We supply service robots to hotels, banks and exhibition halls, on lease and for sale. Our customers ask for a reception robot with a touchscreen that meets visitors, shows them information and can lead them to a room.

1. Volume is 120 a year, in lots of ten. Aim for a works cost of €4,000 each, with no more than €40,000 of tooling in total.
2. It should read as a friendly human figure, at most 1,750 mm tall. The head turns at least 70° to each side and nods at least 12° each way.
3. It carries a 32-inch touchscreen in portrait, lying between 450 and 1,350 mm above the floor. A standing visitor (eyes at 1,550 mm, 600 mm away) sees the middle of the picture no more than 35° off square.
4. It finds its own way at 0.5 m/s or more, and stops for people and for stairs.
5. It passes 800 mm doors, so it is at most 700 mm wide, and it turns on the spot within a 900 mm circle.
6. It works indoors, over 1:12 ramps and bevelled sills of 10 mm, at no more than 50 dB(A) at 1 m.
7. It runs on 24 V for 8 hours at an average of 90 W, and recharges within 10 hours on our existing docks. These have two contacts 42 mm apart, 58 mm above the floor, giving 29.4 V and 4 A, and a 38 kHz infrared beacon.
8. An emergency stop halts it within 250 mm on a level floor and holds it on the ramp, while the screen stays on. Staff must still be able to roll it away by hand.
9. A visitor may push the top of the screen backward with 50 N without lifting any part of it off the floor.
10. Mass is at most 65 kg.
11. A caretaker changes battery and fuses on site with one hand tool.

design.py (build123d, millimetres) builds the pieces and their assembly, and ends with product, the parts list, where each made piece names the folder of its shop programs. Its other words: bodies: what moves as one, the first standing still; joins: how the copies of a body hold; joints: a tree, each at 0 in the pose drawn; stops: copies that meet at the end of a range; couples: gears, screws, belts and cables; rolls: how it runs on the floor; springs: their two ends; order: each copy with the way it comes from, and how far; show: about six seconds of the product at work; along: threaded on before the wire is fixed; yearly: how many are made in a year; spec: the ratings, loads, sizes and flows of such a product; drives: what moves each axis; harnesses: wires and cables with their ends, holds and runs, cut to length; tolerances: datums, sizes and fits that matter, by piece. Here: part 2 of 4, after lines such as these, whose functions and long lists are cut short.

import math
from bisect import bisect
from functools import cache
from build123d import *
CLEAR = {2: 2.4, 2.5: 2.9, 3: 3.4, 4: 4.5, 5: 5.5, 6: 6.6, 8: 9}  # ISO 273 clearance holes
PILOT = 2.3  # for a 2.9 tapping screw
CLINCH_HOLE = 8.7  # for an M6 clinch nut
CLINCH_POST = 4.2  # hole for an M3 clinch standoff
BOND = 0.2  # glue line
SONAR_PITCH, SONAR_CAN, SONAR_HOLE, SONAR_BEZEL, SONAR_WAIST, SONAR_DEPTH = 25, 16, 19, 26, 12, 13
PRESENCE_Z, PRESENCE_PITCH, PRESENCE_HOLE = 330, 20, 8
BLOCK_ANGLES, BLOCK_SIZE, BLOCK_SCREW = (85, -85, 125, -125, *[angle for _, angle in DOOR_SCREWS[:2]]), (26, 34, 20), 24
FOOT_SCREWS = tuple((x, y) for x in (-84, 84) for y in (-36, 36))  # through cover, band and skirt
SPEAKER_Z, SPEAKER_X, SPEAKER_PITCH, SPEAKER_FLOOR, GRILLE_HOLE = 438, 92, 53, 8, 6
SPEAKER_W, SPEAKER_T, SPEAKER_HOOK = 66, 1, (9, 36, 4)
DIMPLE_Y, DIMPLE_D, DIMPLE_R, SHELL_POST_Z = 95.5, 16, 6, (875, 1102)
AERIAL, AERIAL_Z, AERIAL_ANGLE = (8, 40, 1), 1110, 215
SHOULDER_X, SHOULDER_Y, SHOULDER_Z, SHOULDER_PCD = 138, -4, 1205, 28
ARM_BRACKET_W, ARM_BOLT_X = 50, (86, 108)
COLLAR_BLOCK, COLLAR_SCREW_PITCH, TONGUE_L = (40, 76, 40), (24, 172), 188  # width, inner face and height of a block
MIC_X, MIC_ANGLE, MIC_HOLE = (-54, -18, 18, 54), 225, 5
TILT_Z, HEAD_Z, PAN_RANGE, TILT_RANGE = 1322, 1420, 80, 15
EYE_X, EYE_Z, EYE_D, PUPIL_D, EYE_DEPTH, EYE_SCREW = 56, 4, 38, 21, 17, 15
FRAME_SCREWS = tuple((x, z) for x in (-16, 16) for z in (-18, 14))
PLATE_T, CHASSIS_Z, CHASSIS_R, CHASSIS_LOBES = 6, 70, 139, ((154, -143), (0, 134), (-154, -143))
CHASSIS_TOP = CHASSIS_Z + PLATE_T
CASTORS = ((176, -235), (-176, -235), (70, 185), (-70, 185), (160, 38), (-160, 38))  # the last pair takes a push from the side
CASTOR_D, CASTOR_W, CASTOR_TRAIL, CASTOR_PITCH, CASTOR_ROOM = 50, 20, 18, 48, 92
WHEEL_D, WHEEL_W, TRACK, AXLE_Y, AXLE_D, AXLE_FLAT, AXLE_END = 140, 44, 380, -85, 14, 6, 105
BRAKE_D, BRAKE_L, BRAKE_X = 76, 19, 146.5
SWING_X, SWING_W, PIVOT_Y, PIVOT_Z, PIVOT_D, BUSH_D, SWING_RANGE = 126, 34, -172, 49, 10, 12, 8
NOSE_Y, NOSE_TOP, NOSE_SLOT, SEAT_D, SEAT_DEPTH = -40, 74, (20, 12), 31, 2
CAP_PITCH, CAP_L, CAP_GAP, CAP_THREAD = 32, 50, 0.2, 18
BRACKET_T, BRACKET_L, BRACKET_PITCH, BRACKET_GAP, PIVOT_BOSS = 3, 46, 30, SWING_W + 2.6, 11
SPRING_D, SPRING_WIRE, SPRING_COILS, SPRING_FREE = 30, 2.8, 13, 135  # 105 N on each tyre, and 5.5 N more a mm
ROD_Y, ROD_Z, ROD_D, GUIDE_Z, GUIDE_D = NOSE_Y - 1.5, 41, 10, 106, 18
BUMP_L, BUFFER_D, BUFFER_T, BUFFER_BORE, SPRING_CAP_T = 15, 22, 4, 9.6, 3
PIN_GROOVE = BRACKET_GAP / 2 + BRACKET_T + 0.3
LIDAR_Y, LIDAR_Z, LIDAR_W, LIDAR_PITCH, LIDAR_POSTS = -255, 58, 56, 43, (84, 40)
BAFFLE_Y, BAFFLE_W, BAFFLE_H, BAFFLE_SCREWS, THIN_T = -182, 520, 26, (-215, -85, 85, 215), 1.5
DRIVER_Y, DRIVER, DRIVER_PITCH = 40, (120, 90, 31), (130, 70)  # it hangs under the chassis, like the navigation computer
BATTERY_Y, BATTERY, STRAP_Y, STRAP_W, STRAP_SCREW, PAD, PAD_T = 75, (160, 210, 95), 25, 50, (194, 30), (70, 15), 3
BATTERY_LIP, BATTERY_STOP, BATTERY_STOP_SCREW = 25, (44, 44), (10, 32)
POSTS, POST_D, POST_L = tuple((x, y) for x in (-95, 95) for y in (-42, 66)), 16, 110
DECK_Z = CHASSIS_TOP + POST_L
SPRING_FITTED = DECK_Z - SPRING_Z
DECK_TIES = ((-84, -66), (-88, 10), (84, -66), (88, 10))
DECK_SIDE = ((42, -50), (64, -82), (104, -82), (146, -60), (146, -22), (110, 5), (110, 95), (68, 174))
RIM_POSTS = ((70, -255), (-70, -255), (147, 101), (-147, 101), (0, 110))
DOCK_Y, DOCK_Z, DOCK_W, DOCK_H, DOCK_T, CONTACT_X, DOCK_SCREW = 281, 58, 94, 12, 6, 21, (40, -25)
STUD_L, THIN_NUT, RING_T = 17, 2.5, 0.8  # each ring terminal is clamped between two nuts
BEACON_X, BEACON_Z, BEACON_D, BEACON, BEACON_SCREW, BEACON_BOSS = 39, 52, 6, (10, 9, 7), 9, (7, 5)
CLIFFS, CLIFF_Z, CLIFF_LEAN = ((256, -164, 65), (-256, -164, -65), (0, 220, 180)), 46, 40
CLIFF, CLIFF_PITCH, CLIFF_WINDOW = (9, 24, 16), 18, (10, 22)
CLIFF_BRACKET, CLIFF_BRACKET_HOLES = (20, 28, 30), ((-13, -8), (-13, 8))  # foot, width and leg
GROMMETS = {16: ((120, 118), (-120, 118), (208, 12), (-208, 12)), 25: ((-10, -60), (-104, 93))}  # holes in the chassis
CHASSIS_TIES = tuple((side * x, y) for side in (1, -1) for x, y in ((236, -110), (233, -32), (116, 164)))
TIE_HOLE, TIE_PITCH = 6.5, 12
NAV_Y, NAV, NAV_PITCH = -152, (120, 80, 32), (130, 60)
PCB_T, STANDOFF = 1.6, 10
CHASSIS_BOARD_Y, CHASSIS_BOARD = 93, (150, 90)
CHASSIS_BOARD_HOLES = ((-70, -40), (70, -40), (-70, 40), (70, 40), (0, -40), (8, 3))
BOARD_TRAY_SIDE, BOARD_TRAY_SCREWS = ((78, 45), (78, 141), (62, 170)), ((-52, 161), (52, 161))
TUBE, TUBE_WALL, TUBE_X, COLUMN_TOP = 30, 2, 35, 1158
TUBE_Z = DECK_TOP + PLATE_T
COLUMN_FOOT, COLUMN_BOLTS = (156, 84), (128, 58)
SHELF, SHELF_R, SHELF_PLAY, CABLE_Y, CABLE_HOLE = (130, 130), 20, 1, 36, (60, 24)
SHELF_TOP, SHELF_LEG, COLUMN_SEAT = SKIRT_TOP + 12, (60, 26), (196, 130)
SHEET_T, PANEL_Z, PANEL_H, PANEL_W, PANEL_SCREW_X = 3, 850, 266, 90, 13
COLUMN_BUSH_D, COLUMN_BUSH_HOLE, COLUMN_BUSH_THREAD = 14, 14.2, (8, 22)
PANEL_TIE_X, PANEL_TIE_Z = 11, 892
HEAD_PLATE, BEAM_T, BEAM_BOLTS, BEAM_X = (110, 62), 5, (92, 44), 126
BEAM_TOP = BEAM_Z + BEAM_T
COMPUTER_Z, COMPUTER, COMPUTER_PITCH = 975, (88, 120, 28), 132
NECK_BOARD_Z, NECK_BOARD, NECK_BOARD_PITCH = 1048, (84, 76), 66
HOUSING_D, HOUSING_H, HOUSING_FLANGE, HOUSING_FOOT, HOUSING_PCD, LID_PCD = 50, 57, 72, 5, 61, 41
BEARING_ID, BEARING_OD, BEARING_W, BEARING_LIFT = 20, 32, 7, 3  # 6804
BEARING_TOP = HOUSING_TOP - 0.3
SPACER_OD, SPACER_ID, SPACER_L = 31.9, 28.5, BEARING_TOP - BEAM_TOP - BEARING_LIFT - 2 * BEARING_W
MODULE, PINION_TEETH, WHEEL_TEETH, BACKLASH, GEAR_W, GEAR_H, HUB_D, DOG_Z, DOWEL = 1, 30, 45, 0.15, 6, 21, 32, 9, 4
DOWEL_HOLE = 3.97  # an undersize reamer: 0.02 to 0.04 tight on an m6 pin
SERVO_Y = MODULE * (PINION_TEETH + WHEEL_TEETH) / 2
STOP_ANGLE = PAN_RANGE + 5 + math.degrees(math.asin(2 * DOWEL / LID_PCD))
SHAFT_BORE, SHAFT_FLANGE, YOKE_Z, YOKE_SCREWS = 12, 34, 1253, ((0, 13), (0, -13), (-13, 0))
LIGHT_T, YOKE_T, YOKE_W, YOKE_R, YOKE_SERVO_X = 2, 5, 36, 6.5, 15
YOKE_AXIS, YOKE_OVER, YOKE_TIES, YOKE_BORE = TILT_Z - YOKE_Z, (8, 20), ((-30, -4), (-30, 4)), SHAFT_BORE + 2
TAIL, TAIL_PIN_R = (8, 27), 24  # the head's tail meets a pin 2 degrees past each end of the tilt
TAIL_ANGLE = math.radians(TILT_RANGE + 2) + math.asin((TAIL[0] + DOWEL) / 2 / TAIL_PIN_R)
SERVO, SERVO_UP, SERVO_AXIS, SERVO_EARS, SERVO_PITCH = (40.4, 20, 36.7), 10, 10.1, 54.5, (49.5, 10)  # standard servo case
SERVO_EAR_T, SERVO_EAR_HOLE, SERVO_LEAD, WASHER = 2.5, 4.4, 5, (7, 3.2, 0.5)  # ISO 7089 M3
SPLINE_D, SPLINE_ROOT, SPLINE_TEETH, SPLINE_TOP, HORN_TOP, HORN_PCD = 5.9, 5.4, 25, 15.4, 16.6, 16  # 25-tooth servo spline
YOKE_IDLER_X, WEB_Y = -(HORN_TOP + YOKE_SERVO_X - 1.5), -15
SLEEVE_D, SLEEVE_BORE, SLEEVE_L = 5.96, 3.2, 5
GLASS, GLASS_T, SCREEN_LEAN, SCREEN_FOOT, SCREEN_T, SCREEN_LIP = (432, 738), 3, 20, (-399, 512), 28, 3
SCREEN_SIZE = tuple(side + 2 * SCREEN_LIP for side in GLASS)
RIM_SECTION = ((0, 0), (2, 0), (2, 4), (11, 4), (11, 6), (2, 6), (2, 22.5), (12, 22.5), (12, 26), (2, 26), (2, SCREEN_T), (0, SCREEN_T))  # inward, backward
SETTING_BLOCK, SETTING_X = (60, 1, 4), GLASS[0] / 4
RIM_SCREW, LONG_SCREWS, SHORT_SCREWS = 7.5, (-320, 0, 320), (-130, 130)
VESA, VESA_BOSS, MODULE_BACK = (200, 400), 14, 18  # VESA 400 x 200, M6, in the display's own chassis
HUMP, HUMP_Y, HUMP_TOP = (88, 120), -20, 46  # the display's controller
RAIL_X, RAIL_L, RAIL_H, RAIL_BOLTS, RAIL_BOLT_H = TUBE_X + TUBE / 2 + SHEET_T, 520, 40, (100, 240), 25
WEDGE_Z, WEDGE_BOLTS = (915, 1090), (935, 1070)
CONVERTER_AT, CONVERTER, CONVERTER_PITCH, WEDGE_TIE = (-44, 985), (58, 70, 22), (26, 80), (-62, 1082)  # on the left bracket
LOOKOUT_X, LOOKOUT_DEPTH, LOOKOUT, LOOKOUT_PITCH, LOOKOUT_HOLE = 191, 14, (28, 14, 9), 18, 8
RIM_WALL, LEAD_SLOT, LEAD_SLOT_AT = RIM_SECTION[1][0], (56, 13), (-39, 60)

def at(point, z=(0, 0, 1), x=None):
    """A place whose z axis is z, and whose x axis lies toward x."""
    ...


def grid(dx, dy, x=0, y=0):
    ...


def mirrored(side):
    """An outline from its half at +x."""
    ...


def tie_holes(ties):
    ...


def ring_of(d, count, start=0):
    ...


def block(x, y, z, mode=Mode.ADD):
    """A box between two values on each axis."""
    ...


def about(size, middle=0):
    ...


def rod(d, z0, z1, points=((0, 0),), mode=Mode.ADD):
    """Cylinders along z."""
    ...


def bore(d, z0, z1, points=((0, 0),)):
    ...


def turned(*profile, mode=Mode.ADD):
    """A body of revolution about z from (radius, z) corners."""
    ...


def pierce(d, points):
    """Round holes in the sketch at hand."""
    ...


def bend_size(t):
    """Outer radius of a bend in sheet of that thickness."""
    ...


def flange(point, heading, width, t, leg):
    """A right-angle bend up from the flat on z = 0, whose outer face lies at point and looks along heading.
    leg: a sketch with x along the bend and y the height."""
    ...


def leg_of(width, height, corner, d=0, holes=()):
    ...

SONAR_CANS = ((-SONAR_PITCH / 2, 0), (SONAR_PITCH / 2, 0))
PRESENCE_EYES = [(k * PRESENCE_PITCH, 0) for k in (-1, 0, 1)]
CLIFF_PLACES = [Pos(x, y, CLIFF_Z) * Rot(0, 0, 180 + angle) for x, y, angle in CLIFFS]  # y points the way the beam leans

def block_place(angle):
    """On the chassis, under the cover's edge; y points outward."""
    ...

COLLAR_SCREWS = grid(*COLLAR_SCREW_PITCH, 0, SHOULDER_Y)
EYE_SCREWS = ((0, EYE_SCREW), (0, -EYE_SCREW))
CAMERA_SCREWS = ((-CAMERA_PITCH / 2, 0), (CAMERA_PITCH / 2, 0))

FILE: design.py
# ---------------------------------------------------------------- pan and tilt

STOP_POSTS = [(side * LID_PCD / 2 * math.sin(math.radians(STOP_ANGLE)), -LID_PCD / 2 * math.cos(math.radians(STOP_ANGLE))) for side in (1, -1)]
SERVO_HOLES = grid(*SERVO_PITCH, SERVO_AXIS - SERVO[0] / 2)
HOUSING_OUTSIDE = ((HOUSING_D / 2 - 0.5, HOUSING_H), (HOUSING_D / 2, HOUSING_H - 0.5), (HOUSING_D / 2, HOUSING_FOOT), (HOUSING_FLANGE / 2 - 0.5, HOUSING_FOOT), (HOUSING_FLANGE / 2, HOUSING_FOOT - 0.5), (HOUSING_FLANGE / 2, 0))
HOUSING_INSIDE = ((BEARING_OD / 2 + 0.4, HOUSING_H), (BEARING_OD / 2, HOUSING_H - 0.4), (BEARING_OD / 2, BEARING_LIFT), (BEARING_OD / 2 - 1, BEARING_LIFT), (BEARING_OD / 2 - 1, 0))
SHAFT_Z = BEAM_TOP - 1
SHAFT_L = YOKE_Z - SHAFT_Z
SHAFT_SHOULDER = BEARING_TOP + GEAR_H - SHAFT_Z
SHAFT_GROOVE = (BEARING_LIFT + 1 - 1.4, BEARING_LIFT + 1 - 0.1)  # DIN 471 groove 19 x 1.3
SHAFT_OUTSIDE = ((BEARING_ID / 2 - 0.5, 0), (BEARING_ID / 2, 0.5), (BEARING_ID / 2, SHAFT_SHOULDER), (SHAFT_FLANGE / 2, SHAFT_SHOULDER), (SHAFT_FLANGE / 2, SHAFT_L))


def make_neck_housing():
    with BuildPart() as housing:
        turned(*HOUSING_OUTSIDE, *HOUSING_INSIDE[::-1])
        bore(CLEAR[4], 0, HOUSING_FOOT, ring_of(HOUSING_PCD, 4, 45))
        bore(3, HOUSING_H - 9, HOUSING_H, ring_of(LID_PCD, 4, 45))
        bore(DOWEL_HOLE, HOUSING_H - 10, HOUSING_H, STOP_POSTS)
    return housing.part


def make_bearing_spacer():
    return tube_of(SPACER_OD, SPACER_ID, SPACER_L)


def make_neck_shaft():
    r = SHAFT_BORE / 2
    with BuildPart() as shaft:
        turned(*SHAFT_OUTSIDE, (r + 1, SHAFT_L), (r, SHAFT_L - 1), (r, 1), (r + 1, 0))
        turned((9.5, SHAFT_GROOVE[0]), (11, SHAFT_GROOVE[0]), (11, SHAFT_GROOVE[1]), (9.5, SHAFT_GROOVE[1]), mode=Mode.SUBTRACT)
        bore(3, SHAFT_SHOULDER, SHAFT_L, YOKE_SCREWS)
        with Locations(at((0, 0, BEARING_TOP + DOG_Z - SHAFT_Z), (0, -1, 0))):
            bore(DOWEL_HOLE, 0, BEARING_ID)
    return shaft.part


def gear_outline(teeth):
    """Involute teeth of 20 degrees, the first on +x."""
    pitch_r = MODULE * teeth / 2
    base, root, tip = pitch_r * math.cos(math.radians(20)), pitch_r - 1.25 * MODULE, pitch_r + MODULE
    involute = lambda r: math.tan(math.acos(min(base / r, 1))) - math.acos(min(base / r, 1))
    half = lambda r: (math.pi * MODULE / 2 - BACKLASH) / (2 * pitch_r) + involute(pitch_r) - involute(r)
    point = lambda r, k, side: Vector(r, 0).rotate(Axis.Z, 360 * k / teeth + side * math.degrees(half(r)))
    edges = []
    for k in range(teeth):
        edges += [Edge.make_three_point_arc(*[point(r, k, -1) for r in (root, pitch_r, tip)]), Edge.make_line(point(tip, k, -1), point(tip, k, 1)),
                  Edge.make_three_point_arc(*[point(r, k, 1) for r in (tip, pitch_r, root)]), Edge.make_line(point(root, k, 1), point(root, k + 1, -1))]
    return Face(Wire(edges))


def spline_outline(play=0):
    tips, roots = ring_of(SPLINE_D + play, SPLINE_TEETH), ring_of(SPLINE_ROOT + play, SPLINE_TEETH, 180 / SPLINE_TEETH)
    return [point for pair in zip(tips, roots) for point in pair]


GEAR_HUB = ((11.8, 0), (11.8, 4.5), (HUB_D / 2, 4.5), (HUB_D / 2, GEAR_H - GEAR_W))
GEAR_BORE = BEARING_ID + 0.05
PINION_SEAT = SPLINE_TOP + SHEET_T - GEAR_H + GEAR_W


def make_pan_gear():
    with BuildPart() as gear:
        turned((0, 0), *GEAR_HUB, (0, GEAR_H - GEAR_W))
        extrude(Pos(0, 0, GEAR_H - GEAR_W) * gear_outline(WHEEL_TEETH), amount=GEAR_W)
        bore(GEAR_BORE, 0, GEAR_H)
        with Locations(at((0, 0, DOG_Z), (1, 0, 0))):
            bore(DOWEL_HOLE, 0, HUB_D)
    return gear.part


def make_pan_pinion():
    with BuildPart() as pinion:
        extrude(gear_outline(PINION_TEETH), amount=GEAR_W)
        with BuildSketch():
            Polygon(*spline_outline(0.05), align=None)
        extrude(amount=PINION_SEAT, mode=Mode.SUBTRACT)
        bore(CLEAR[3], 0, GEAR_W)
    return pinion.part


def servo_window():
    with BuildSketch() as window:
        with Locations((SERVO_AXIS - SERVO[0] / 2, 0)):
            RectangleRounded(SERVO[0] + 0.8, SERVO[1] + 0.8, 1.6)
        with Locations((SERVO_AXIS + 0.4, 0)):
            Circle(SERVO_LEAD / 2)  # the lead passes here on the way in
    return window.sketch


def make_servo_plate():
    """Carries the pan servo and keeps the upper bearing in."""
    with BuildPart() as plate:
        with BuildSketch():
            Circle(HOUSING_D / 2 + 2)
            with Locations((SERVO_AXIS - SERVO[0] / 2, SERVO_Y - 2)):
                RectangleRounded(SERVO_EARS + 8, 38, 5)
            with Locations((0, SERVO_Y)):
                add(servo_window(), mode=Mode.SUBTRACT)
                pierce(3, SERVO_HOLES)
            pierce(BEARING_OD - 3, [(0, 0)])
            pierce(CLEAR[3], ring_of(LID_PCD, 4, 45))
            pierce(DOWEL + 0.3, STOP_POSTS)
        extrude(amount=SHEET_T)
    return plate.part


YOKE_SERVO_FACE = Plane((YOKE_SERVO_X, 0, YOKE_AXIS), x_dir=(0, 0, 1), z_dir=(1, 0, 0))
YOKE_IDLER_FACE = Plane((YOKE_IDLER_X, 0, YOKE_AXIS), x_dir=(0, 0, 1), z_dir=(-1, 0, 0))
TAIL_PINS = [(-TAIL_PIN_R * math.cos(TAIL_ANGLE), side * TAIL_PIN_R * math.sin(TAIL_ANGLE)) for side in (-1, 1)]


def yoke_outline():
    """Seen from the front."""
    left, right, (idler, servo) = YOKE_IDLER_X, YOKE_SERVO_X, (YOKE_AXIS + over for over in YOKE_OVER)
    with BuildSketch() as outline:
        Polygon((left, 0), (right, 0), (right, servo), (right - YOKE_T, servo), (right - YOKE_T, YOKE_T), (left + YOKE_T, YOKE_T), (left + YOKE_T, idler), (left, idler), align=None)
        fillet(outline.vertices().group_by(Axis.Y)[1], YOKE_R)
        fillet([v for v in outline.vertices() if not 1 < v.Y < YOKE_AXIS], 1)
    return outline.sketch


def make_yoke():
    with BuildPart() as yoke:
        extrude(Plane.XZ * yoke_outline(), amount=YOKE_W / 2, both=True)
        bore(YOKE_BORE, 0, YOKE_T + YOKE_R)  # for the cable bush
        bore(CLEAR[3], 0, YOKE_T, YOKE_SCREWS)
        extrude(YOKE_SERVO_FACE * servo_window(), amount=-YOKE_T, mode=Mode.SUBTRACT)
        with Locations(YOKE_SERVO_FACE):
            bore(3, -YOKE_T, 0, SERVO_HOLES)
        with Locations(YOKE_IDLER_FACE):
            bore(3, -YOKE_T, 0)
            bore(DOWEL_HOLE, -YOKE_T, 0, TAIL_PINS)
            bore(CLEAR[3], -YOKE_T, 0, YOKE_TIES)  # for a cable tie
    return yoke.part


def make_head_bracket():
    """Its web lies on z = 0 with y = 0 at the middle of the head; y points down to the tilt axis."""
    half, drop, width, r = YOKE_SERVO_X + HORN_TOP + SHEET_T, HEAD_Z - TILT_Z, 64, bend_size(SHEET_T)
    with BuildPart() as bracket:
        block(about(2 * (half - r)), about(width), (0, SHEET_T))
        bore(CLEAR[4], 0, SHEET_T, [(x, -z) for x, z in FRAME_SCREWS])
        for side in (1, -1):
            flange((side * half, 0), 90 - 90 * side, width, SHEET_T, leg_of(width, -WEB_Y + 13, 4))
            with BuildSketch(Plane.YZ.offset(side * half)):
                Polygon((width / 2 - 5, r), (width / 2 + 5, r), (drop, -WEB_Y - 13), (drop, -WEB_Y + 13), (width / 2 - 5, -WEB_Y + 13), align=None)
                with Locations((drop, -WEB_Y)):
                    Circle(13)
                    if side > 0:
                        pierce(CLEAR[3], ring_of(HORN_PCD, 4))
                    else:
                        RectangleRounded(*TAIL[::-1], 2, align=(Align.MIN, Align.CENTER))
                    Circle(4, mode=Mode.SUBTRACT)
            extrude(amount=-side * SHEET_T)
    return bracket.part


def make_idler_sleeve():
    with BuildPart() as sleeve:
        turned((SLEEVE_BORE / 2, 0), (SLEEVE_D / 2, 0), (SLEEVE_D / 2, SLEEVE_L - 0.3), (SLEEVE_D / 2 - 0.3, SLEEVE_L), (SLEEVE_BORE / 2, SLEEVE_L))
    return sleeve.part


# ---------------------------------------------------------------- chassis

CASTOR_HOLES = [point for x, y in CASTORS for point in grid(CASTOR_PITCH, CASTOR_PITCH, x, y)]
BRACKET_HOLES = grid(2 * SWING_X, BRACKET_PITCH, 0, PIVOT_Y)
ROD_HOLES = [(SWING_X, ROD_Y), (-SWING_X, ROD_Y)]
BAFFLE_HOLES = [(x, BAFFLE_Y + 13) for x in BAFFLE_SCREWS]
BATTERY_BACK = BATTERY_Y + BATTERY[1] / 2
BATTERY_STOP_HOLES = [(side * BATTERY_STOP_SCREW[0], BATTERY_BACK + BATTERY_STOP_SCREW[1]) for side in (-1, 1)]
BLOCK_HOLES = [tuple((block_place(angle) * Pos(0, -BLOCK_SCREW)).position)[:2] for angle in BLOCK_ANGLES]
CLIFF_SENSORS = [place * Rot(CLIFF_LEAN - 180, 0, 0) for place in CLIFF_PLACES]  # z is the beam
CLIFF_THREADS = [at((-CLIFF[0] / 2, side * CLIFF_PITCH / 2, -CLIFF[2] / 2), (-1, 0, 0)) for side in (-1, 1)]
CLIFF_BRACKETS = [place * at((-CLIFF[0] / 2, -5, CHASSIS_Z - CLIFF_Z), (0, 0, -1), (1, 0, 0)) for place in CLIFF_PLACES]
CLIFF_HOLES = [tuple((place * Pos(hole)).position)[:2] for place in CLIFF_BRACKETS for hole in CLIFF_BRACKET_HOLES]


def make_chassis_plate():
    with BuildPart() as chassis:
        with BuildSketch():
            Polygon(*CHASSIS_LOBES, align=None)
            offset(amount=CHASSIS_R)
            for side in (-1, 1):
                with Locations((side * TRACK / 2, AXLE_Y)):
                    RectangleRounded(WHEEL_W + 12, WHEEL_D + 14, 6, mode=Mode.SUBTRACT)
                with Locations((side * (SWING_X + 20), AXLE_Y + 2)):  # arm, brake and spring
                    RectangleRounded(SWING_W + 46, 130, 6, mode=Mode.SUBTRACT)
                with Locations((side * AXLE_END, AXLE_Y)):  # the motor's lead
                    RectangleRounded(70, 34, 10, mode=Mode.SUBTRACT)
            with Locations((0, LIDAR_Y + 12)):
                RectangleRounded(LIDAR_W + 4, LIDAR_W + 28, 4, mode=Mode.SUBTRACT)
            for d, points in GROMMETS.items():
                pierce(d, points)
            pierce(TIE_HOLE, tie_holes(CHASSIS_TIES))
            pierce(CLEAR[8], POSTS)
            pierce(CLEAR[5], BLOCK_HOLES)
            pierce(6, CASTOR_HOLES + BRACKET_HOLES)
            pierce(4, [*RIM_POSTS, *BAFFLE_HOLES, *BATTERY_STOP_HOLES, *grid(*DRIVER_PITCH, 0, DRIVER_Y), *grid(*NAV_PITCH, 0, NAV_Y), *grid(*STRAP_SCREW, 0, STRAP_Y),
                       *grid(2 * DOCK_SCREW[0], 0, 0, DOCK_Y + DOCK_SCREW[1])[::2]])
            pierce(3, grid(*LIDAR_POSTS, 0, LIDAR_Y) + CLIFF_HOLES)
            with Locations((0, LIDAR_Y - LIDAR_W / 2)):
                Rectangle(LIDAR_W + 4, 20, mode=Mode.SUBTRACT)
        extrude(amount=PLATE_T)
    return chassis.part


SWING_AXLE = (AXLE_Y - PIVOT_Y, WHEEL_D / 2 - PIVOT_Z)
SWING_NOSE = (NOSE_Y - PIVOT_Y, NOSE_TOP - PIVOT_Z)
SWING_FOOT = SWING_AXLE[1] - AXLE_FLAT + CAP_GAP


def swing_outline():
    """Seen from the side, about the pivot."""
    (x, y), (nose, top), r = SWING_AXLE, SWING_NOSE, PIVOT_BOSS
    crown, tip = SWING_FOOT + CAP_THREAD + 6, nose + SEAT_D / 2 + 2
    with BuildSketch() as outline:
        Polygon((0, r), (4, 1 - r), (x - CAP_L / 2 - 4, SWING_FOOT), (tip, SWING_FOOT), (tip, top), (x + CAP_L / 2, top), (x + CAP_L / 2 - 2, crown), (x - CAP_L / 2 - 4, crown),
                (BRACKET_L / 2 + 4, r), align=None)
        fillet([v for v in outline.vertices() if r < v.X < nose], 6.5)
        Circle(r)
        with Locations((x, y - 10)):
            SlotCenterToCenter(20, AXLE_D, rotation=90, mode=Mode.SUBTRACT)
    return outline.sketch


def make_swing_arm():
    with BuildPart() as arm:
        extrude(swing_outline(), amount=SWING_W / 2, both=True)
        bore(BUSH_D, *about(SWING_W))
        with Locations(at((*SWING_NOSE, 0), (0, 1, 0))):
            bore(SEAT_D, -SEAT_DEPTH, 5)
        with BuildSketch(Plane((*SWING_NOSE, 0), x_dir=(1, 0, 0), z_dir=(0, -1, 0))):
            SlotOverall(*NOSE_SLOT)
        extrude(amount=SWING_NOSE[1] - SWING_FOOT, mode=Mode.SUBTRACT)
        with Locations(*[at((SWING_AXLE[0] + side * CAP_PITCH / 2, SWING_FOOT, 0), (0, 1, 0)) for side in (-1, 1)]):
            bore(6, 0, CAP_THREAD)
    return arm.part


def make_axle_cap():
    with BuildPart() as cap:
        with BuildSketch():
            RectangleRounded(SWING_W, CAP_L, 4)
            pierce(CLEAR[6], [(0, -CAP_PITCH / 2), (0, CAP_PITCH / 2)])
        extrude(amount=PLATE_T)
    return cap.part


def make_pivot_bracket():
    """It hangs under the chassis, and is built upside down."""
    half, axis = BRACKET_GAP / 2 + BRACKET_T, CHASSIS_Z - PIVOT_Z
    with BuildPart() as bracket:
        block(about(2 * (half - bend_size(BRACKET_T))), about(BRACKET_L), (0, BRACKET_T))
        bore(CLEAR[6], 0, BRACKET_T, [(0, -BRACKET_PITCH / 2), (0, BRACKET_PITCH / 2)])
        for side in (1, -1):
            flange((side * half, 0), 90 - 90 * side, BRACKET_L, BRACKET_T, leg_of(BRACKET_L, axis + PIVOT_BOSS, 16, PIVOT_D, [(0, axis)]))
    return bracket.part


PIN_R, PIN_HALF, PIN_SLOT = PIVOT_D / 2 - 0.02, PIN_GROOVE + 4, 1.1


def make_pivot_pin():
    end = ((PIN_R, PIN_GROOVE), (4, PIN_GROOVE), (4, PIN_GROOVE + PIN_SLOT), (PIN_R, PIN_GROOVE + PIN_SLOT), (PIN_R, PIN_HALF - 0.5), (PIN_R - 0.5, PIN_HALF), (0, PIN_HALF))  # DIN 6799 groove 8
    with BuildPart() as pin:
        turned(*[(r, -z) for r, z in end[::-1]], *end)
        turned((0, PIN_HALF), (1.5, PIN_HALF), (0, PIN_HALF - 2.6), mode=Mode.SUBTRACT)  # centre hole
    return pin.part


def tapped_post(d, length, thread, depth):
    with BuildPart() as post:
        rod(d, 0, length)
        chamfer(post.edges().filter_by(GeomType.CIRCLE), 0.5)
        bore(thread, 0, depth)
        bore(thread, length - depth, length)
    return post.part


POST_THREAD, ROD_THREAD = (8, 20), (5, 14)


def make_deck_post():
    return tapped_post(POST_D, POST_L, *POST_THREAD)


ROD_L, ROD_STEP = DECK_Z - ROD_Z, GUIDE_Z - ROD_Z
ROD_STEM = ((ROD_D / 2 - 0.5, 0), (ROD_D / 2, 0.5), (ROD_D / 2, ROD_STEP), (GUIDE_D / 2, ROD_STEP))


def make_spring_rod():
    """It hangs from the deck; its thick end guides the spring and backs the bump stop."""
    size, depth = ROD_THREAD
    with BuildPart() as guide:
        turned((0, 0), *ROD_STEM, (GUIDE_D / 2, ROD_L - 0.5), (GUIDE_D / 2 - 0.5, ROD_L), (0, ROD_L))
        bore(size, 0, depth)
        bore(size, ROD_L - depth, ROD_L)
    return guide.part


def tube_of(outside, hole, length):
    with BuildPart() as tube:
        rod(outside, 0, length)
        bore(hole, 0, length)
    return tube.part


def make_spring():
    return tube_of(SPRING_D, SPRING_D - 2 * SPRING_WIRE, SPRING_FITTED)


def make_spring_cap():
    return tube_of(BUFFER_D, CLEAR[5], SPRING_CAP_T)


def make_bump_stop():
    return tube_of(GUIDE_D, BUFFER_BORE, BUMP_L)


def make_rebound_buffer():
    return tube_of(BUFFER_D, BUFFER_BORE, BUFFER_T)


def make_lidar_plate():
    with BuildPart() as plate:
        with BuildSketch():
            RectangleRounded(LIDAR_POSTS[0] + 12, LIDAR_W, 5)
            pierce(CLEAR[3], grid(*LIDAR_POSTS) + grid(LIDAR_PITCH, LIDAR_PITCH))
        extrude(amount=LIGHT_T)
    return plate.part


def make_cliff_bracket():
    """An angle under the chassis that aims a drop sensor; built upside down."""
    foot, width, leg = CLIFF_BRACKET
    holes = [tuple((CLIFF_BRACKETS[0].inverse() * CLIFF_SENSORS[0] * place).position)[1:] for place in CLIFF_THREADS]
    with BuildPart() as bracket:
        block((-foot, -bend_size(LIGHT_T)), about(width), (0, LIGHT_T))
        fillet(bracket.edges().filter_by(Axis.Z).group_by(Axis.X)[0], 3)
        bore(CLEAR[3], 0, LIGHT_T, CLIFF_BRACKET_HOLES)
        flange((0, 0), 0, width, LIGHT_T, leg_of(width, leg, 3, CLEAR[3], holes))
    return bracket.part


def make_slot_baffle():
    """Shuts the slot off behind the lidar."""
    with BuildPart() as baffle:
        block(about(BAFFLE_W), (bend_size(THIN_T), 21), (0, THIN_T))
        bore(CLEAR[4], 0, THIN_T, [(x, y - BAFFLE_Y) for x, y in BAFFLE_HOLES])
        flange((0, 0), -90, BAFFLE_W, THIN_T, leg_of(BAFFLE_W, BAFFLE_H, 6))
    return baffle.part


def make_battery_tray():
    front, width = -BATTERY[1] / 2 - THIN_T, BATTERY[0] - 10
    with BuildPart() as tray:
        block(about(width), (front + bend_size(THIN_T), BATTERY[1] / 2 - 4), (0, THIN_T))
        with BuildSketch():
            with Locations((0, STRAP_Y - BATTERY_Y)):
                RectangleRounded(STRAP_SCREW[0] + 18, STRAP_W, 4)
                pierce(CLEAR[4], grid(*STRAP_SCREW))
        extrude(amount=THIN_T)
        with Locations((0, -BATTERY_Y)):  # room for the tips of what is screwed in from below
            bore(CLEAR[5], 0, THIN_T, [RIM_POSTS[-1], *grid(*DRIVER_PITCH, 0, DRIVER_Y)])
            bore(CLEAR[8], 0, THIN_T, [(x, y) for x, y in CASTOR_HOLES if abs(x) < width / 2 and y < BATTERY_BACK])
        flange((0, front), -90, width, THIN_T, leg_of(width, BATTERY_LIP, 5))
    return tray.part


def make_battery_stop():
    """Pushed up against the battery's back in its slots, and screwed tight."""
    (width, length), (x, y) = BATTERY_STOP, BATTERY_STOP_SCREW
    with BuildPart() as stop:
        block(about(width), (bend_size(LIGHT_T), length), (0, LIGHT_T))
        fillet(stop.edges().filter_by(Axis.Z).group_by(Axis.Y)[-1], 5)
        with BuildSketch():
            with Locations((-x, y), (x, y)):
                SlotCenterToCenter(4, CLEAR[4], rotation=90)
        extrude(amount=LIGHT_T, mode=Mode.SUBTRACT)
        flange((0, 0), -90, width, LIGHT_T, leg_of(width, BATTERY_LIP, 5))
    return stop.part


STRAP_H = BATTERY[2] + PAD_T + THIN_T


def make_battery_strap():
    """A bridge that the battery slides under; built upside down, its top on z = 0."""
    half, end, r = BATTERY[0] / 2 + PAD_T, STRAP_SCREW[0] / 2 + 9, bend_size(THIN_T)
    with BuildPart() as strap:
        with BuildSketch(Plane.XZ):
            side = ((half + THIN_T, 0), (half + THIN_T, STRAP_H - THIN_T), (end, STRAP_H - THIN_T), (end, STRAP_H), (half, STRAP_H), (half, THIN_T))
            Polygon(*side, *[(-x, z) for x, z in side[::-1]], align=None)
            for k, radius in ((0, r), (1, r - THIN_T), (4, r), (5, r - THIN_T)):
                fillet([v for v in vertices() if math.dist((abs(v.X), v.Y), side[k]) < 0.01], radius)
        extrude(amount=STRAP_W / 2, both=True)
        bore(CLEAR[5], 0, STRAP_H, grid(*STRAP_SCREW))
    return strap.part


def make_battery_pad():
    with BuildPart() as pad:
        with BuildSketch():
            RectangleRounded(*PAD, 3)
        extrude(amount=PAD_T + 1)  # squeezed by a quarter between strap and battery
    return pad.part


def make_dock_block():
    """Its origin is the middle of the charging socket, on the outer face."""
    under, screws = CHASSIS_Z - DOCK_Z, [(side * (BEACON_X - BEACON_SCREW), BEACON_Z - DOCK_Z) for side in (-1, 1)]
    with BuildPart() as dock:
        block(about(DOCK_W), (-DOCK_T, 0), (-DOCK_H, CHASSIS_TOP - DOCK_Z))
        for side in (-1, 1):
            block((side * (DOCK_SCREW[0] - 7), side * DOCK_W / 2), (DOCK_SCREW[1] - 7, 0), (under - 10, under))
            bore(CLEAR[4], 0, under, [(side * DOCK_SCREW[0], DOCK_SCREW[1])])
        with Locations(Plane.XZ):
            bore(12.3, 0, DOCK_T)
            bore(CLEAR[5], 0, DOCK_T, [(-CONTACT_X, 0), (CONTACT_X, 0)])
            bore(BEACON_D + 2 * BOND, 0, DOCK_T, [(side * BEACON_X, BEACON_Z - DOCK_Z) for side in (-1, 1)])
            rod(BEACON_BOSS[0], DOCK_T, DOCK_T + BEACON_BOSS[1], screws)
            bore(PILOT, 2, DOCK_T + BEACON_BOSS[1], screws)
    return dock.part


CONTACT_HEAD = ((7, 4), (8, 3), (8, 0))
CONTACT_STUD = ((1.9, -STUD_L), (2.5, 0.6 - STUD_L), (2.5, 0), (8, 0))


def make_dock_contact():
    with BuildPart() as contact:
        turned((0, 4), *CONTACT_HEAD[:-1], *CONTACT_STUD[::-1], (0, -STUD_L))
    return contact.part


def make_deck():
    with BuildPart() as deck:
        with BuildSketch() as flat:
            Polygon(*mirrored(DECK_SIDE), align=None)
            fillet(flat.vertices(), 12)
            pierce(CLEAR[8], POSTS)
            pierce(CLEAR[5], ROD_HOLES)
            pierce(6, grid(*COLUMN_BOLTS))
            pierce(TIE_HOLE, tie_holes(DECK_TIES))
            pierce(4, BOARD_TRAY_SCREWS)
        extrude(amount=PLATE_T)
    return deck.part


BOARD_POSTS = [(x, y + CHASSIS_BOARD_Y) for x, y in CHASSIS_BOARD_HOLES]


def make_board_tray():
    """Two screws inside the door hold it. The chassis board's plugs are pulled where it stands; then it slides out."""
    with BuildPart() as tray:
        with BuildSketch() as flat:
            Polygon(*mirrored(BOARD_TRAY_SIDE), align=None)
            fillet(flat.vertices(), 5)
            pierce(CLINCH_POST, BOARD_POSTS)
            pierce(CLEAR[4], BOARD_TRAY_SCREWS)
        extrude(amount=SHEET_T)
    return tray.part


# ---------------------------------------------------------------- column

def make_column_tube():
    with BuildPart() as tube:
        with BuildSketch():
            RectangleRounded(TUBE, TUBE, 2 * TUBE_WALL)
            RectangleRounded(TUBE - 2 * TUBE_WALL, TUBE - 2 * TUBE_WALL, TUBE_WALL, mode=Mode.SUBTRACT)
        extrude(amount=COLUMN_TOP - TUBE_Z)
        with Locations(Plane.YZ):
            bore(COLUMN_BUSH_HOLE, *about(TUBE), [(0, z - TUBE_Z) for z in WEDGE_BOLTS])
    return tube.part


def make_column_bush():
    """Welded through both walls of a tube; takes a bolt of the screen's bracket."""
    size, depth = COLUMN_BUSH_THREAD
    with BuildPart() as bush:
        rod(COLUMN_BUSH_D, 0, TUBE)
        bore(size, TUBE - depth, TUBE)
    return bush.part


def make_column_foot():
    with BuildPart() as foot:
        with BuildSketch():
            RectangleRounded(*COLUMN_FOOT, 8)
            pierce(CLEAR[6] + 0.4, grid(*COLUMN_BOLTS) + [(-TUBE_X, 0), (TUBE_X, 0)])  # bolts, and vents of the tubes
        extrude(amount=PLATE_T)
    return foot.part


def rung_openings():
    """For the column's tubes, and for the leads in front of and behind them."""
    with BuildSketch() as openings:
        with Locations((-TUBE_X, 0), (TUBE_X, 0)):
            RectangleRounded(TUBE + 0.4, TUBE + 0.4, 2 * TUBE_WALL)
        with Locations((0, -CABLE_Y), (0, CABLE_Y)):
            SlotOverall(*CABLE_HOLE)
    return openings.sketch


def make_column_seat():
    """The cover rests on it, and the heads of the skirt's screws centre in its holes."""
    with BuildPart() as seat:
        with BuildSketch():
            RectangleRounded(*COLUMN_SEAT, SHELF_R)
            add(rung_openings(), mode=Mode.SUBTRACT)
            pierce(11, FOOT_SCREWS)
        extrude(amount=SHEET_T)
    return seat.part

def make_column_shelf():
    """Its four legs centre the skirt's top at any height that the moulding comes to; built upside down."""
    (width, leg), r = SHELF_LEG, bend_size(SHEET_T)
    with BuildPart() as shelf:
        with BuildSketch():
            RectangleRounded(SHELF[0] - 2 * r, SHELF[1] - 2 * r, SHELF_R - r)
            add(rung_openings(), mode=Mode.SUBTRACT)
        extrude(amount=SHEET_T)
        for k, (x, y) in enumerate(ring_of(1, 4)):
            flange((x * SHELF[0], y * SHELF[1]), 90 * k, width, SHEET_T, leg_of(width, leg, 4))
    return shelf.part


COMPUTER_HOLES = grid(2 * PANEL_SCREW_X, COMPUTER_PITCH)
NECK_BOARD_HOLES = grid(2 * PANEL_SCREW_X, NECK_BOARD_PITCH)


def make_column_panel():
    """One in front for the computer, one behind for the neck board."""
    with BuildPart() as panel:
        with BuildSketch():
            RectangleRounded(PANEL_W, PANEL_H, 4, align=(Align.CENTER, Align.MIN))
            pierce(4, [(0, z - PANEL_Z) for z in SHELL_POST_Z])
            pierce(5.5, [(side * PANEL_TIE_X + x, PANEL_TIE_Z - PANEL_Z) for side in (-1, 1) for x in (-5, 5)])  # for cable ties
            pierce(3, [(x, y + COMPUTER_Z - PANEL_Z) for x, y in COMPUTER_HOLES] + [(x, y + NECK_BOARD_Z - PANEL_Z) for x, y in NECK_BOARD_HOLES])
        extrude(amount=SHEET_T)
    return panel.part


def make_column_head():
    with BuildPart() as plate:
        with BuildSketch():
            RectangleRounded(*HEAD_PLATE, 6)
            pierce(30, [(0, 0)])
            pierce(6, grid(*BEAM_BOLTS))
            pierce(CLEAR[6], ring_of(HOUSING_PCD, 4, 45))  # room for the tips of the housing's screws
        extrude(amount=PLATE_T)
    return plate.part


ARM_BOLTS = [(side * x, SHOULDER_Y) for side in (1, -1) for x in ARM_BOLT_X]


def make_shoulder_beam():
    front, back = about(ARM_BRACKET_W, SHOULDER_Y)
    with BuildPart() as beam:
        with BuildSketch() as flat:
            Polygon(*mirrored(((60, -42), (100, front), (BEAM_X, front), (BEAM_X, back), (100, back), (60, 40))), align=None)
            fillet(flat.vertices(), 5)
            with Locations((0, SHOULDER_Y)):
                RectangleRounded(COLLAR_BLOCK[0], TONGUE_L, 5)
            pierce(BEARING_OD + 2, [(0, 0)])
            pierce(CLEAR[6], grid(*BEAM_BOLTS))
            pierce(6, ARM_BOLTS)
            pierce(4, ring_of(HOUSING_PCD, 4, 45))
            pierce(CLEAR[4] + 0.5, COLLAR_SCREWS)
        extrude(amount=BEAM_T)
    return beam.part


# ---------------------------------------------------------------- screen

LEAN = math.radians(SCREEN_LEAN)
# On the middle of the glass: y runs up the screen and z points behind it.
SCREEN = at((0, SCREEN_FOOT[0] + GLASS[1] / 2 * math.sin(LEAN), SCREEN_FOOT[1] + GLASS[1] / 2 * math.cos(LEAN)), (0, math.cos(LEAN), -math.sin(LEAN)), (-1, 0, 0))
BACK_SCREWS = ([(side * (SCREEN_SIZE[0] / 2 - RIM_SCREW), y) for side in (-1, 1) for y in LONG_SCREWS] + [(x, side * (SCREEN_SIZE[1] / 2 - RIM_SCREW)) for side in (-1, 1) for x in SHORT_SCREWS])
RAIL_POINTS = [tuple((SCREEN * Pos(0, y, SCREEN_T + RAIL_BOLT_H)).position)[1:] for y in RAIL_BOLTS]
LOWER_RIM = SCREEN * at((0, -SCREEN_SIZE[1] / 2, 0), (1, 0, 0), (0, 1, 0))
LOOKOUT_SEATS = [at((0, LOOKOUT_DEPTH, side * LOOKOUT_X), (-1, 0, 0), (0, 0, side)) for side in (-1, 1)]  # on the lower rim; z is the beam
LOOKOUT_SCREWS = ((-LOOKOUT_PITCH / 2, 0), (LOOKOUT_PITCH / 2, 0))


def screen_rim(length, screws):
    """An extrusion along z, mitred at both ends."""
    with BuildPart() as rim:
        with BuildSketch():
            Polygon(*RIM_SECTION, align=None)
        extrude(amount=length / 2, both=True)
        for side in (-1, 1):
            split(bisect_by=Plane((0, 0, side * length / 2), z_dir=(1, 0, side)), keep=Keep.BOTTOM)
        with Locations(*[at((RIM_SCREW, SCREEN_T, z), (0, 1, 0)) for z in screws]):
            bore(3, -8, 0)
    return rim.part


def make_long_rim():
    return screen_rim(SCREEN_SIZE[1], LONG_SCREWS)


def make_short_rim():
    return screen_rim(SCREEN_SIZE[0], SHORT_SCREWS)


def make_lower_rim():
    with BuildPart() as rim:
        add(make_short_rim())
        with Locations(*LOOKOUT_SEATS):
            bore(LOOKOUT_HOLE, -RIM_WALL, 0)
            bore(CLEAR[3], -RIM_WALL, 0, LOOKOUT_SCREWS)
    return rim.part


def make_screen_back():
    with BuildPart() as back:
        with BuildSketch():
            RectangleRounded(SCREEN_SIZE[0] - 5, SCREEN_SIZE[1] - 5, 2)
            with Locations((0, HUMP_Y)):
                RectangleRounded(HUMP[0] + 3, HUMP[1] + 3, 2, mode=Mode.SUBTRACT)
            with Locations(LEAD_SLOT_AT):  # for the drop sensors' lead
                SlotOverall(*LEAD_SLOT, rotation=90, mode=Mode.SUBTRACT)
            with GridLocations(14, 610, 17, 2):  # vents
                SlotOverall(40, 4, rotation=90, mode=Mode.SUBTRACT)
            pierce(CLEAR[3] + 0.4, BACK_SCREWS)
            pierce(CLEAR[6] + 0.4, grid(*VESA))
        extrude(amount=LIGHT_T)
    return back.part


def make_glazing_tape():
    with BuildPart() as tape:
        with BuildSketch():
            RectangleRounded(*GLASS, 1)
            RectangleRounded(GLASS[0] - 15, GLASS[1] - 15, 1, mode=Mode.SUBTRACT)
        extrude(amount=1)
    return tape.part


def make_setting_block():
    """Under the glass's lower edge; it takes the display's weight off the tape."""
    with BuildPart() as strip:
        Box(*SETTING_BLOCK)
    return strip.part


def make_screen_rail():
    reach = VESA[0] / 2 - RAIL_X
    with BuildPart() as rail:
        block((bend_size(LIGHT_T), reach + 12), about(RAIL_L), (0, LIGHT_T))
        fillet(rail.edges().filter_by(Axis.Z).group_by(Axis.X)[-1], 8)
        bore(CLEAR[6] + 0.4, 0, LIGHT_T, [(reach, -VESA[1] / 2), (reach, VESA[1] / 2)])
        flange((0, 0), 180, RAIL_L, LIGHT_T, leg_of(RAIL_L, RAIL_H, 10, CLEAR[6] + 0.4, [(side * y, RAIL_BOLT_H) for side in (-1, 1) for y in RAIL_BOLTS]))
    return rail.part


def make_screen_bracket():
    """A wedge from the column to a rail; its y = 0 is the lower edge."""
    low, high = WEDGE_Z
    front = lambda z: SCREEN_FOOT[0] + (z - SCREEN_FOOT[1]) * math.tan(LEAN) + (SCREEN_T + 8) / math.cos(LEAN)
    with BuildPart() as bracket:
        with BuildSketch() as flat:
            Polygon((TUBE / 2, 0), (TUBE / 2, high - low), (front(high), high - low), (front(low), 0), align=None)
            fillet(flat.vertices(), 6)
            pierce(CLEAR[8], [(0, z - low) for z in WEDGE_BOLTS])
            pierce(CLINCH_HOLE, [(y, z - low) for y, z in RAIL_POINTS])
            pierce(3, [(y, z - low) for y, z in grid(*CONVERTER_PITCH, *CONVERTER_AT)])
            pierce(TIE_HOLE, [(WEDGE_TIE[0], WEDGE_TIE[1] - low)])
        extrude(amount=SHEET_T)
    return bracket.part


# ---------------------------------------------------------------- boards

def board_of(size, holes):
    with BuildPart() as board:
        with BuildSketch():
            RectangleRounded(*size, 3)
            pierce(3.2, holes)
        extrude(amount=PCB_T)
    return board.part


def make_chassis_board():
    return board_of(CHASSIS_BOARD, CHASSIS_BOARD_HOLES)


def make_neck_board():
    return board_of(NECK_BOARD, NECK_BOARD_HOLES)


def make_eye_board():
    with BuildPart() as board:
        rod(EYE_D, 0, PCB_T)
        bore(2.2, 0, PCB_T, EYE_SCREWS)
    return board.part


# ---------------------------------------------------------------- bought units

def make_hub_stator():
    """z runs outward from the wheel's middle; the flat looks toward -y."""
    end = AXLE_END - TRACK / 2
    with BuildPart() as stator:
        turned((4, end), (AXLE_D / 2 - 0.03, end), (AXLE_D / 2 - 0.03, SWING_X + SWING_W / 2 - TRACK / 2), (8.5, SWING_X + SWING_W / 2 - TRACK / 2), (8.5, -14.9), (11, -14.9), (11, -3), (30, -3), (30, -12),
               (48, -12), (48, 12), (30, 12), (30, 3), (11, 3), (11, 14.9), (8.5, 14.9), (8.5, 21), (0, 21), (0, end + 1), (4, end + 1))
        block(about(20), (-10, -AXLE_FLAT), about(SWING_W + 0.4, SWING_X - 0.2 - TRACK / 2), Mode.SUBTRACT)
    return stator.part


def make_hub_brake():
    """Its springs clamp a disc on the rotor unless its coil is fed."""
    with BuildPart() as brake:
        rod(BRAKE_D, BRAKE_X - TRACK / 2, BRAKE_X + BRAKE_L - TRACK / 2)
        chamfer(brake.edges().filter_by(GeomType.CIRCLE), 1)
        bore(17, -TRACK / 2, 0)
        cut_sockets("Hub motor brake")
    return brake.part


def make_hub_rotor():
    with BuildPart() as rotor:
        turned((8.55, -24), (20, -24), (24, -20), (56, -20), (56, 20), (24, 20), (20, 24), (0, 24), (0, 22), (8.55, 22), (8.55, 15), (48.6, 15), (48.6, -15), (8.55, -15))
    return rotor.part


def make_tyre():
    with BuildPart() as tyre:
        rod(WHEEL_D, *about(WHEEL_W))
        fillet(tyre.edges().filter_by(GeomType.CIRCLE), 9)
        bore(112, *about(WHEEL_W))
    return tyre.part


CASTOR_AXLE = at((0, CASTOR_TRAIL, CASTOR_D / 2 - CHASSIS_Z), (1, 0, 0))


def make_castor_plate():
    with BuildPart() as plate:
        with BuildSketch():
            RectangleRounded(60, 60, 5)
            pierce(6.4, grid(CASTOR_PITCH, CASTOR_PITCH))
        extrude(amount=-2)
        turned((0, -2), (14.4, -2), (18.4, -5.9), (4, -5.9), (4, -12.1), (5.8, -12.1), (3.6, -14), (0, -14))  # upper race and king pin
    return plate.part


def make_castor_fork():
    axle = CASTOR_D / 2 - CHASSIS_Z
    with BuildPart() as fork:
        with BuildSketch(Plane.YZ):
            Polygon((-20, -10), (-20, -18), (CASTOR_TRAIL - 5, axle - 6), (CASTOR_TRAIL + 7, axle + 3), (20, -10), align=None)
            with Locations((CASTOR_TRAIL, axle)):
                Circle(8)
        extrude(amount=14.5, both=True)
        block(about(25), about(100), (-CHASSIS_Z, -12), Mode.SUBTRACT)
        turned((0, -10), (20, -10), (18.4, -6), (0, -6))
        bore(8.2, -12, 0)
        with Locations(CASTOR_AXLE):
            rod(6, -15, 15)
            rod(10, 14.5, 18.5)
            rod(10, -18.5, -14.5)
    return fork.part


def make_castor_wheel():
    with BuildPart() as wheel:
        rod(CASTOR_D, *about(CASTOR_W))
        fillet(wheel.edges().filter_by(GeomType.CIRCLE), 3)
        rod(15, *about(24.6))
        bore(6.2, *about(25))
    return wheel.part


def socket_pocket(point, out, row, size, depth):
    with Locations(at(point, out, row)):
        block(about(size[0] + 0.4), about(size[1] + 0.4), (-depth, 0), Mode.SUBTRACT)
        if size[1] > 8:  # the web between the poles of a power socket
            block(about(0.8), about(size[1] + 0.4), (-depth, -0.5))


def boxed_unit(size, ears, holes, d, sockets):
    """A cased unit on a flanged floor plate."""
    with BuildPart() as unit:
        with BuildSketch():
            RectangleRounded(*size[:2], 3)
        extrude(amount=size[2])
        with BuildSketch():
            RectangleRounded(*ears, 3)
            pierce(d, holes)
        extrude(amount=2)
        for kind, point, out, row in sockets.values():
            socket_pocket(point, out, row, *PLUGS[kind])
    return unit.part


PLUGS = {"JST XH 2": ((7.3, 5.7), 5), "JST XH 3": ((9.8, 5.7), 5), "JST XH 4": ((12.3, 5.7), 5), "JST PH 3": ((7.8, 4.5), 4.5), "JST PH 4": ((9.8, 4.5), 4.5), "JST GH 3": ((5, 4.2), 3),
         "JST GH 4": ((6.2, 4.2), 3), "JST VH 2": ((7.9, 8.5), 7), "JST VH 3": ((11.8, 8.5), 7), "Mini-Fit 2x5": ((22.2, 9.6), 9), "XT60": ((15.5, 8.2), 8), "RJ45": ((11.5, 6.5), 13),
         "HDMI": ((13.6, 4.2), 9), "USB-A": ((12.1, 4.7), 9), "SMA": ((6.4, 6.4), 4)}
X, Y, Z = (1, 0, 0), (0, 1, 0), (0, 0, 1)
NX, NY, NZ = (-1, 0, 0), (0, -1, 0), (0, 0, -1)
# Sockets of the bought units, in their own coordinates: plug, mouth, way out, way along the pins.
SOCKETS = {
    "Motor driver": {"left": ("Mini-Fit 2x5", (-42, -DRIVER[1] / 2, 19), NY, X), "right": ("Mini-Fit 2x5", (42, -DRIVER[1] / 2, 19), NY, X), "power": ("XT60", (DRIVER[0] / 2, 0, 19), X, Y),
                     "bus": ("JST XH 3", (-12, -DRIVER[1] / 2, 22), NY, X), "brakes": ("JST XH 2", (10, -DRIVER[1] / 2, 16), NY, X)},
    "Hub motor brake": {"coil": ("JST XH 2", (0, 31, BRAKE_X - TRACK / 2), NZ, X)},
    "Navigation computer": {"lan": ("RJ45", (15, NAV[1] / 2, 22), Y, X), "lidar": ("JST GH 4", (-36, -NAV[1] / 2, 14), NY, X), "bus": ("JST XH 3", (-26, NAV[1] / 2, 22), Y, X),
                            "board": ("JST XH 4", (-6, NAV[1] / 2, 20), Y, X)},
    "Display converter": {"in": ("JST VH 2", (14, CONVERTER[1] / 2, 12), Y, X), "out": ("JST VH 3", (-14, CONVERTER[1] / 2, 12), Y, X)},
    "Cliff sensor": {"data": ("JST GH 3", (0, 4, -CLIFF[2]), NZ, X)},
    "Lookout sensor": {"data": ("JST GH 3", (-LOOKOUT[0] / 2, 0, -RIM_WALL - LOOKOUT[2] / 2), NX, Y)},
    "Dock receiver": {"data": ("JST GH 3", (0, 0, -DOCK_T - BEACON[2]), NZ, X)},
    "Android computer": {"lan": ("RJ45", (-28, -COMPUTER[1] / 2, 18), NY, X), "speaker": ("JST XH 2", (30, -COMPUTER[1] / 2, 18), NY, X), "video": ("HDMI", (-15, 40, COMPUTER[2]), Z, X), "touch": ("USB-A", (15, 40, COMPUTER[2]), Z, X),
                         "board": ("JST XH 4", (-30, COMPUTER[1] / 2, 16), Y, X), "camera": ("JST GH 4", (14, COMPUTER[1] / 2, 16), Y, X), "mic": ("JST PH 4", (32, COMPUTER[1] / 2, 20), Y, X),
                         "aerial": ("SMA", (-12, COMPUTER[1] / 2, 22), Y, X)},
    "Battery": {"power": ("XT60", (50, BATTERY[1] / 2, 60), Y, X)},
    "Lidar": {"data": ("JST GH 4", (0, LIDAR_W / 2, 14), Y, X)},
    "Ultrasonic module": {"data": ("JST PH 4", (0, 0, -SONAR_DEPTH - 8.5), NZ, X)},
    "Presence sensor": {"data": ("JST PH 3", (0, -8, -13), NY, X)},
    "Microphone array": {"data": ("JST PH 4", (36, 0, -15), NZ, X)},
    "Camera": {"data": ("JST GH 4", (0, 4, -6), NZ, X)},
    "Display module": {"video": ("HDMI", (24, HUMP_Y + HUMP[1] / 2, 38), Y, X), "touch": ("USB-A", (-24, HUMP_Y + HUMP[1] / 2, 38), Y, X), "power": ("JST VH 2", (0, HUMP_Y + HUMP[1] / 2, 38), Y, X)},
}


def cut_sockets(unit):
    for kind, point, out, row in SOCKETS[unit].values():
        socket_pocket(point, out, row, *PLUGS[kind])


def make_motor_driver():
    return boxed_unit(DRIVER, (DRIVER_PITCH[0] + 10, DRIVER[1]), grid(*DRIVER_PITCH), CLEAR[4], SOCKETS["Motor driver"])


def make_navigation_computer():
    return boxed_unit(NAV, (NAV_PITCH[0] + 10, NAV[1]), grid(*NAV_PITCH), CLEAR[4], SOCKETS["Navigation computer"])


def make_android_computer():
    return boxed_unit(COMPUTER, (40, COMPUTER_PITCH + 10), COMPUTER_HOLES, CLEAR[3], SOCKETS["Android computer"])


def make_display_converter():
    return boxed_unit(CONVERTER, (40, CONVERTER_PITCH[1] + 10), grid(*CONVERTER_PITCH), CLEAR[3], SOCKETS["Display converter"])


def make_cliff_sensor():
    """Its lenses lie on z = 0."""
    with BuildPart() as sensor:
        block(about(CLIFF[0]), about(CLIFF[1]), (-CLIFF[2], 0))
        bore(5, -0.5, 0, [(0, -3), (0, 3)])
        with Locations(*CLIFF_THREADS):
            bore(3, -CLIFF[0], 0)
        cut_sockets("Cliff sensor")
    return sensor.part


def make_lookout_sensor():
    """Its lens lies on z = 0, the outer face of the screen's rim."""
    length, width, height = LOOKOUT
    with BuildPart() as sensor:
        block(about(length), about(width), (-RIM_WALL - height, -RIM_WALL))
        rod(LOOKOUT_HOLE - 0.6, -RIM_WALL, 0)
        bore(3, -RIM_WALL - height, 0, LOOKOUT_SCREWS)
        cut_sockets("Lookout sensor")
    return sensor.part


def make_dock_receiver():
    (width, height, depth), seat = BEACON, -DOCK_T - BEACON_BOSS[1]
    with BuildPart() as receiver:
        rod(BEACON_D, -DOCK_T, 0)
        block(about(width), about(height), (-DOCK_T - depth, -DOCK_T))
        with BuildSketch(Plane.XY.offset(seat)):  # the ear for its screw
            with Locations((-BEACON_SCREW / 2, 0)):
                SlotCenterToCenter(BEACON_SCREW, BEACON_BOSS[0])
            pierce(3.2, [(-BEACON_SCREW, 0)])
        extrude(amount=BEACON_BOSS[1] - depth)
        cut_sockets("Dock receiver")
    return receiver.part


def make_battery():
    with BuildPart() as battery:
        block(about(BATTERY[0]), about(BATTERY[1]), (0, BATTERY[2]))
        fillet(battery.edges(), 4)
        cut_sockets("Battery")
    return battery.part


def make_lidar():
    with BuildPart() as lidar:
        with BuildSketch():
            RectangleRounded(LIDAR_W, LIDAR_W, 7)
        extrude(amount=21)
        turned((0, 21), (23, 21), (22, 38), (20, 40), (0, 40))
        bore(3, 0, 6, grid(LIDAR_PITCH, LIDAR_PITCH))
        cut_sockets("Lidar")
    return lidar.part


def make_ultrasonic_module():
    with BuildPart() as module:
        rod(SONAR_CAN, -SONAR_DEPTH, 1, SONAR_CANS)
        bore(SONAR_CAN - 4, 0, 1, SONAR_CANS)
        block(about(39), about(11), (-SONAR_DEPTH - PCB_T, -SONAR_DEPTH))
        block(about(13), about(8), (-SONAR_DEPTH - 8.5, -SONAR_DEPTH - PCB_T))
        cut_sockets("Ultrasonic module")
    return module.part


def make_presence_sensor():
    with BuildPart() as sensor:
        rod(PRESENCE_HOLE - BOND, -8, -1.2, PRESENCE_EYES)
        block(about(54), about(16), (-18, -8))
        cut_sockets("Presence sensor")
    return sensor.part


def make_microphone_array():
    with BuildPart() as array:
        rod(MIC_HOLE - BOND, -8, -0.8, [(x, 0) for x in MIC_X[1:3]])
        rod(MIC_HOLE - BOND, -8, -2.4, [(x, 0) for x in MIC_X[::3]])
        block(about(118), about(12), (-10, -8))
        block(about(14, 36), about(8), (-15, -10))
        cut_sockets("Microphone array")
    return array.part


def make_camera():
    with BuildPart() as camera:
        block(about(32), about(22), (-PCB_T, 0))
        bore(3.2, -PCB_T, 0, CAMERA_SCREWS)
        turned((0, 0), (7, 0), (7, 14), (2, 22), (0, 22))
        block(about(9), about(7, 4), (-6, -PCB_T))
        cut_sockets("Camera")
    return camera.part


def make_aerial():
    with BuildPart() as aerial:
        block(about(AERIAL[0]), about(AERIAL[1]), (-AERIAL[2], 0))
        block(about(3), (0, 5), (-AERIAL[2] - 3, -AERIAL[2]))
    return aerial.part


def make_speaker():
    """The front of its flange lies on z = 0."""
    with BuildPart() as speaker:
        with BuildSketch():
            RectangleRounded(SPEAKER_W, SPEAKER_W, 8)
            pierce(3.6, grid(SPEAKER_PITCH, SPEAKER_PITCH))
        extrude(amount=-SPEAKER_T)
        turned((0, -SPEAKER_T), (30, -SPEAKER_T), (24, -14), (22.5, -14), (22.5, -25), (0, -25))
        turned((0, 0), (28, 0), (9, -11), (0, -8), mode=Mode.SUBTRACT)
        block((22, 32), about(14), (-14, -12.5))
    return speaker.part


def make_touch_glass():
    with BuildPart() as glass:
        with BuildSketch():
            RectangleRounded(*GLASS, 2)
        extrude(amount=GLASS_T)
    return glass.part


def make_display_module():
    with BuildPart() as module:
        block(about(410), about(716), (GLASS_T, MODULE_BACK))
        block(about(HUMP[0]), about(HUMP[1], HUMP_Y), (MODULE_BACK, HUMP_TOP))
        rod(VESA_BOSS, MODULE_BACK, SCREEN_T - LIGHT_T, grid(*VESA))
        bore(6, MODULE_BACK - 2, SCREEN_T, grid(*VESA))
        cut_sockets("Display module")
    return module.part


def make_servo_case():
    with BuildPart() as case:
        block((SERVO_AXIS - SERVO[0], SERVO_AXIS), about(SERVO[1]), (SERVO_UP - SERVO[2], SERVO_UP))
        fillet(case.edges().filter_by(Axis.Z), 1)
        block(about(SERVO_EARS, SERVO_AXIS - SERVO[0] / 2), about(SERVO[1] - 2), (0, SERVO_EAR_T))
        bore(SERVO_EAR_HOLE, 0, SERVO_EAR_T, SERVO_HOLES)
        rod(13, SERVO_UP, SERVO_UP + 1.6)
        bore(SPLINE_D + 0.1, SERVO_UP - 6, SERVO_UP + 2)
        bore(9.1, SERVO_UP - 6, SERVO_UP - 3.9)
    return case.part


def make_servo_output():
    with BuildPart() as output:
        rod(9, SERVO_UP - 5.95, SERVO_UP - 3.95)
        rod(SPLINE_D, SERVO_UP - 5, SERVO_UP + 1.8)
        with BuildSketch(Plane.XY.offset(SERVO_UP + 1.8)):
            Polygon(*spline_outline(), align=None)
        extrude(amount=SPLINE_TOP - SERVO_UP - 1.8)
        bore(3, SPLINE_TOP - 6.5, SPLINE_TOP)
    return output.part


def make_servo_horn():
    with BuildPart() as horn:
        rod(22, HORN_TOP - 3, HORN_TOP)
        rod(9, SERVO_UP + 2.1, HORN_TOP)
        with BuildSketch(Plane.XY.offset(SPLINE_TOP)):
            Polygon(*spline_outline(0.05), align=None)
        extrude(amount=-5, mode=Mode.SUBTRACT)
        bore(3, HORN_TOP - 3, HORN_TOP, ring_of(HORN_PCD, 4))
    return horn.part


def make_bearing_inner():
    return tube_of(23.8, BEARING_ID, BEARING_W)


def make_bearing_outer():
    with BuildPart() as ring:
        turned((11.95, 0.3), (14, 0.3), (14, 0), (BEARING_OD / 2, 0), (BEARING_OD / 2, BEARING_W), (14, BEARING_W), (14, BEARING_W - 0.3), (11.95, BEARING_W - 0.3))
    return ring.part


def make_circlip():
    with BuildPart() as clip:
        with BuildSketch():
            with Locations((0, 0.5)):
                Circle(11.6)
            with Locations((0, -10)):
                Rectangle(11.6, 6)
            Circle(9.5, mode=Mode.SUBTRACT)
            Rectangle(3.6, 20, align=(Align.CENTER, Align.MAX), mode=Mode.SUBTRACT)
            pierce(2, [(-3.8, -11), (3.8, -11)])
        extrude(amount=1.2)
    return clip.part
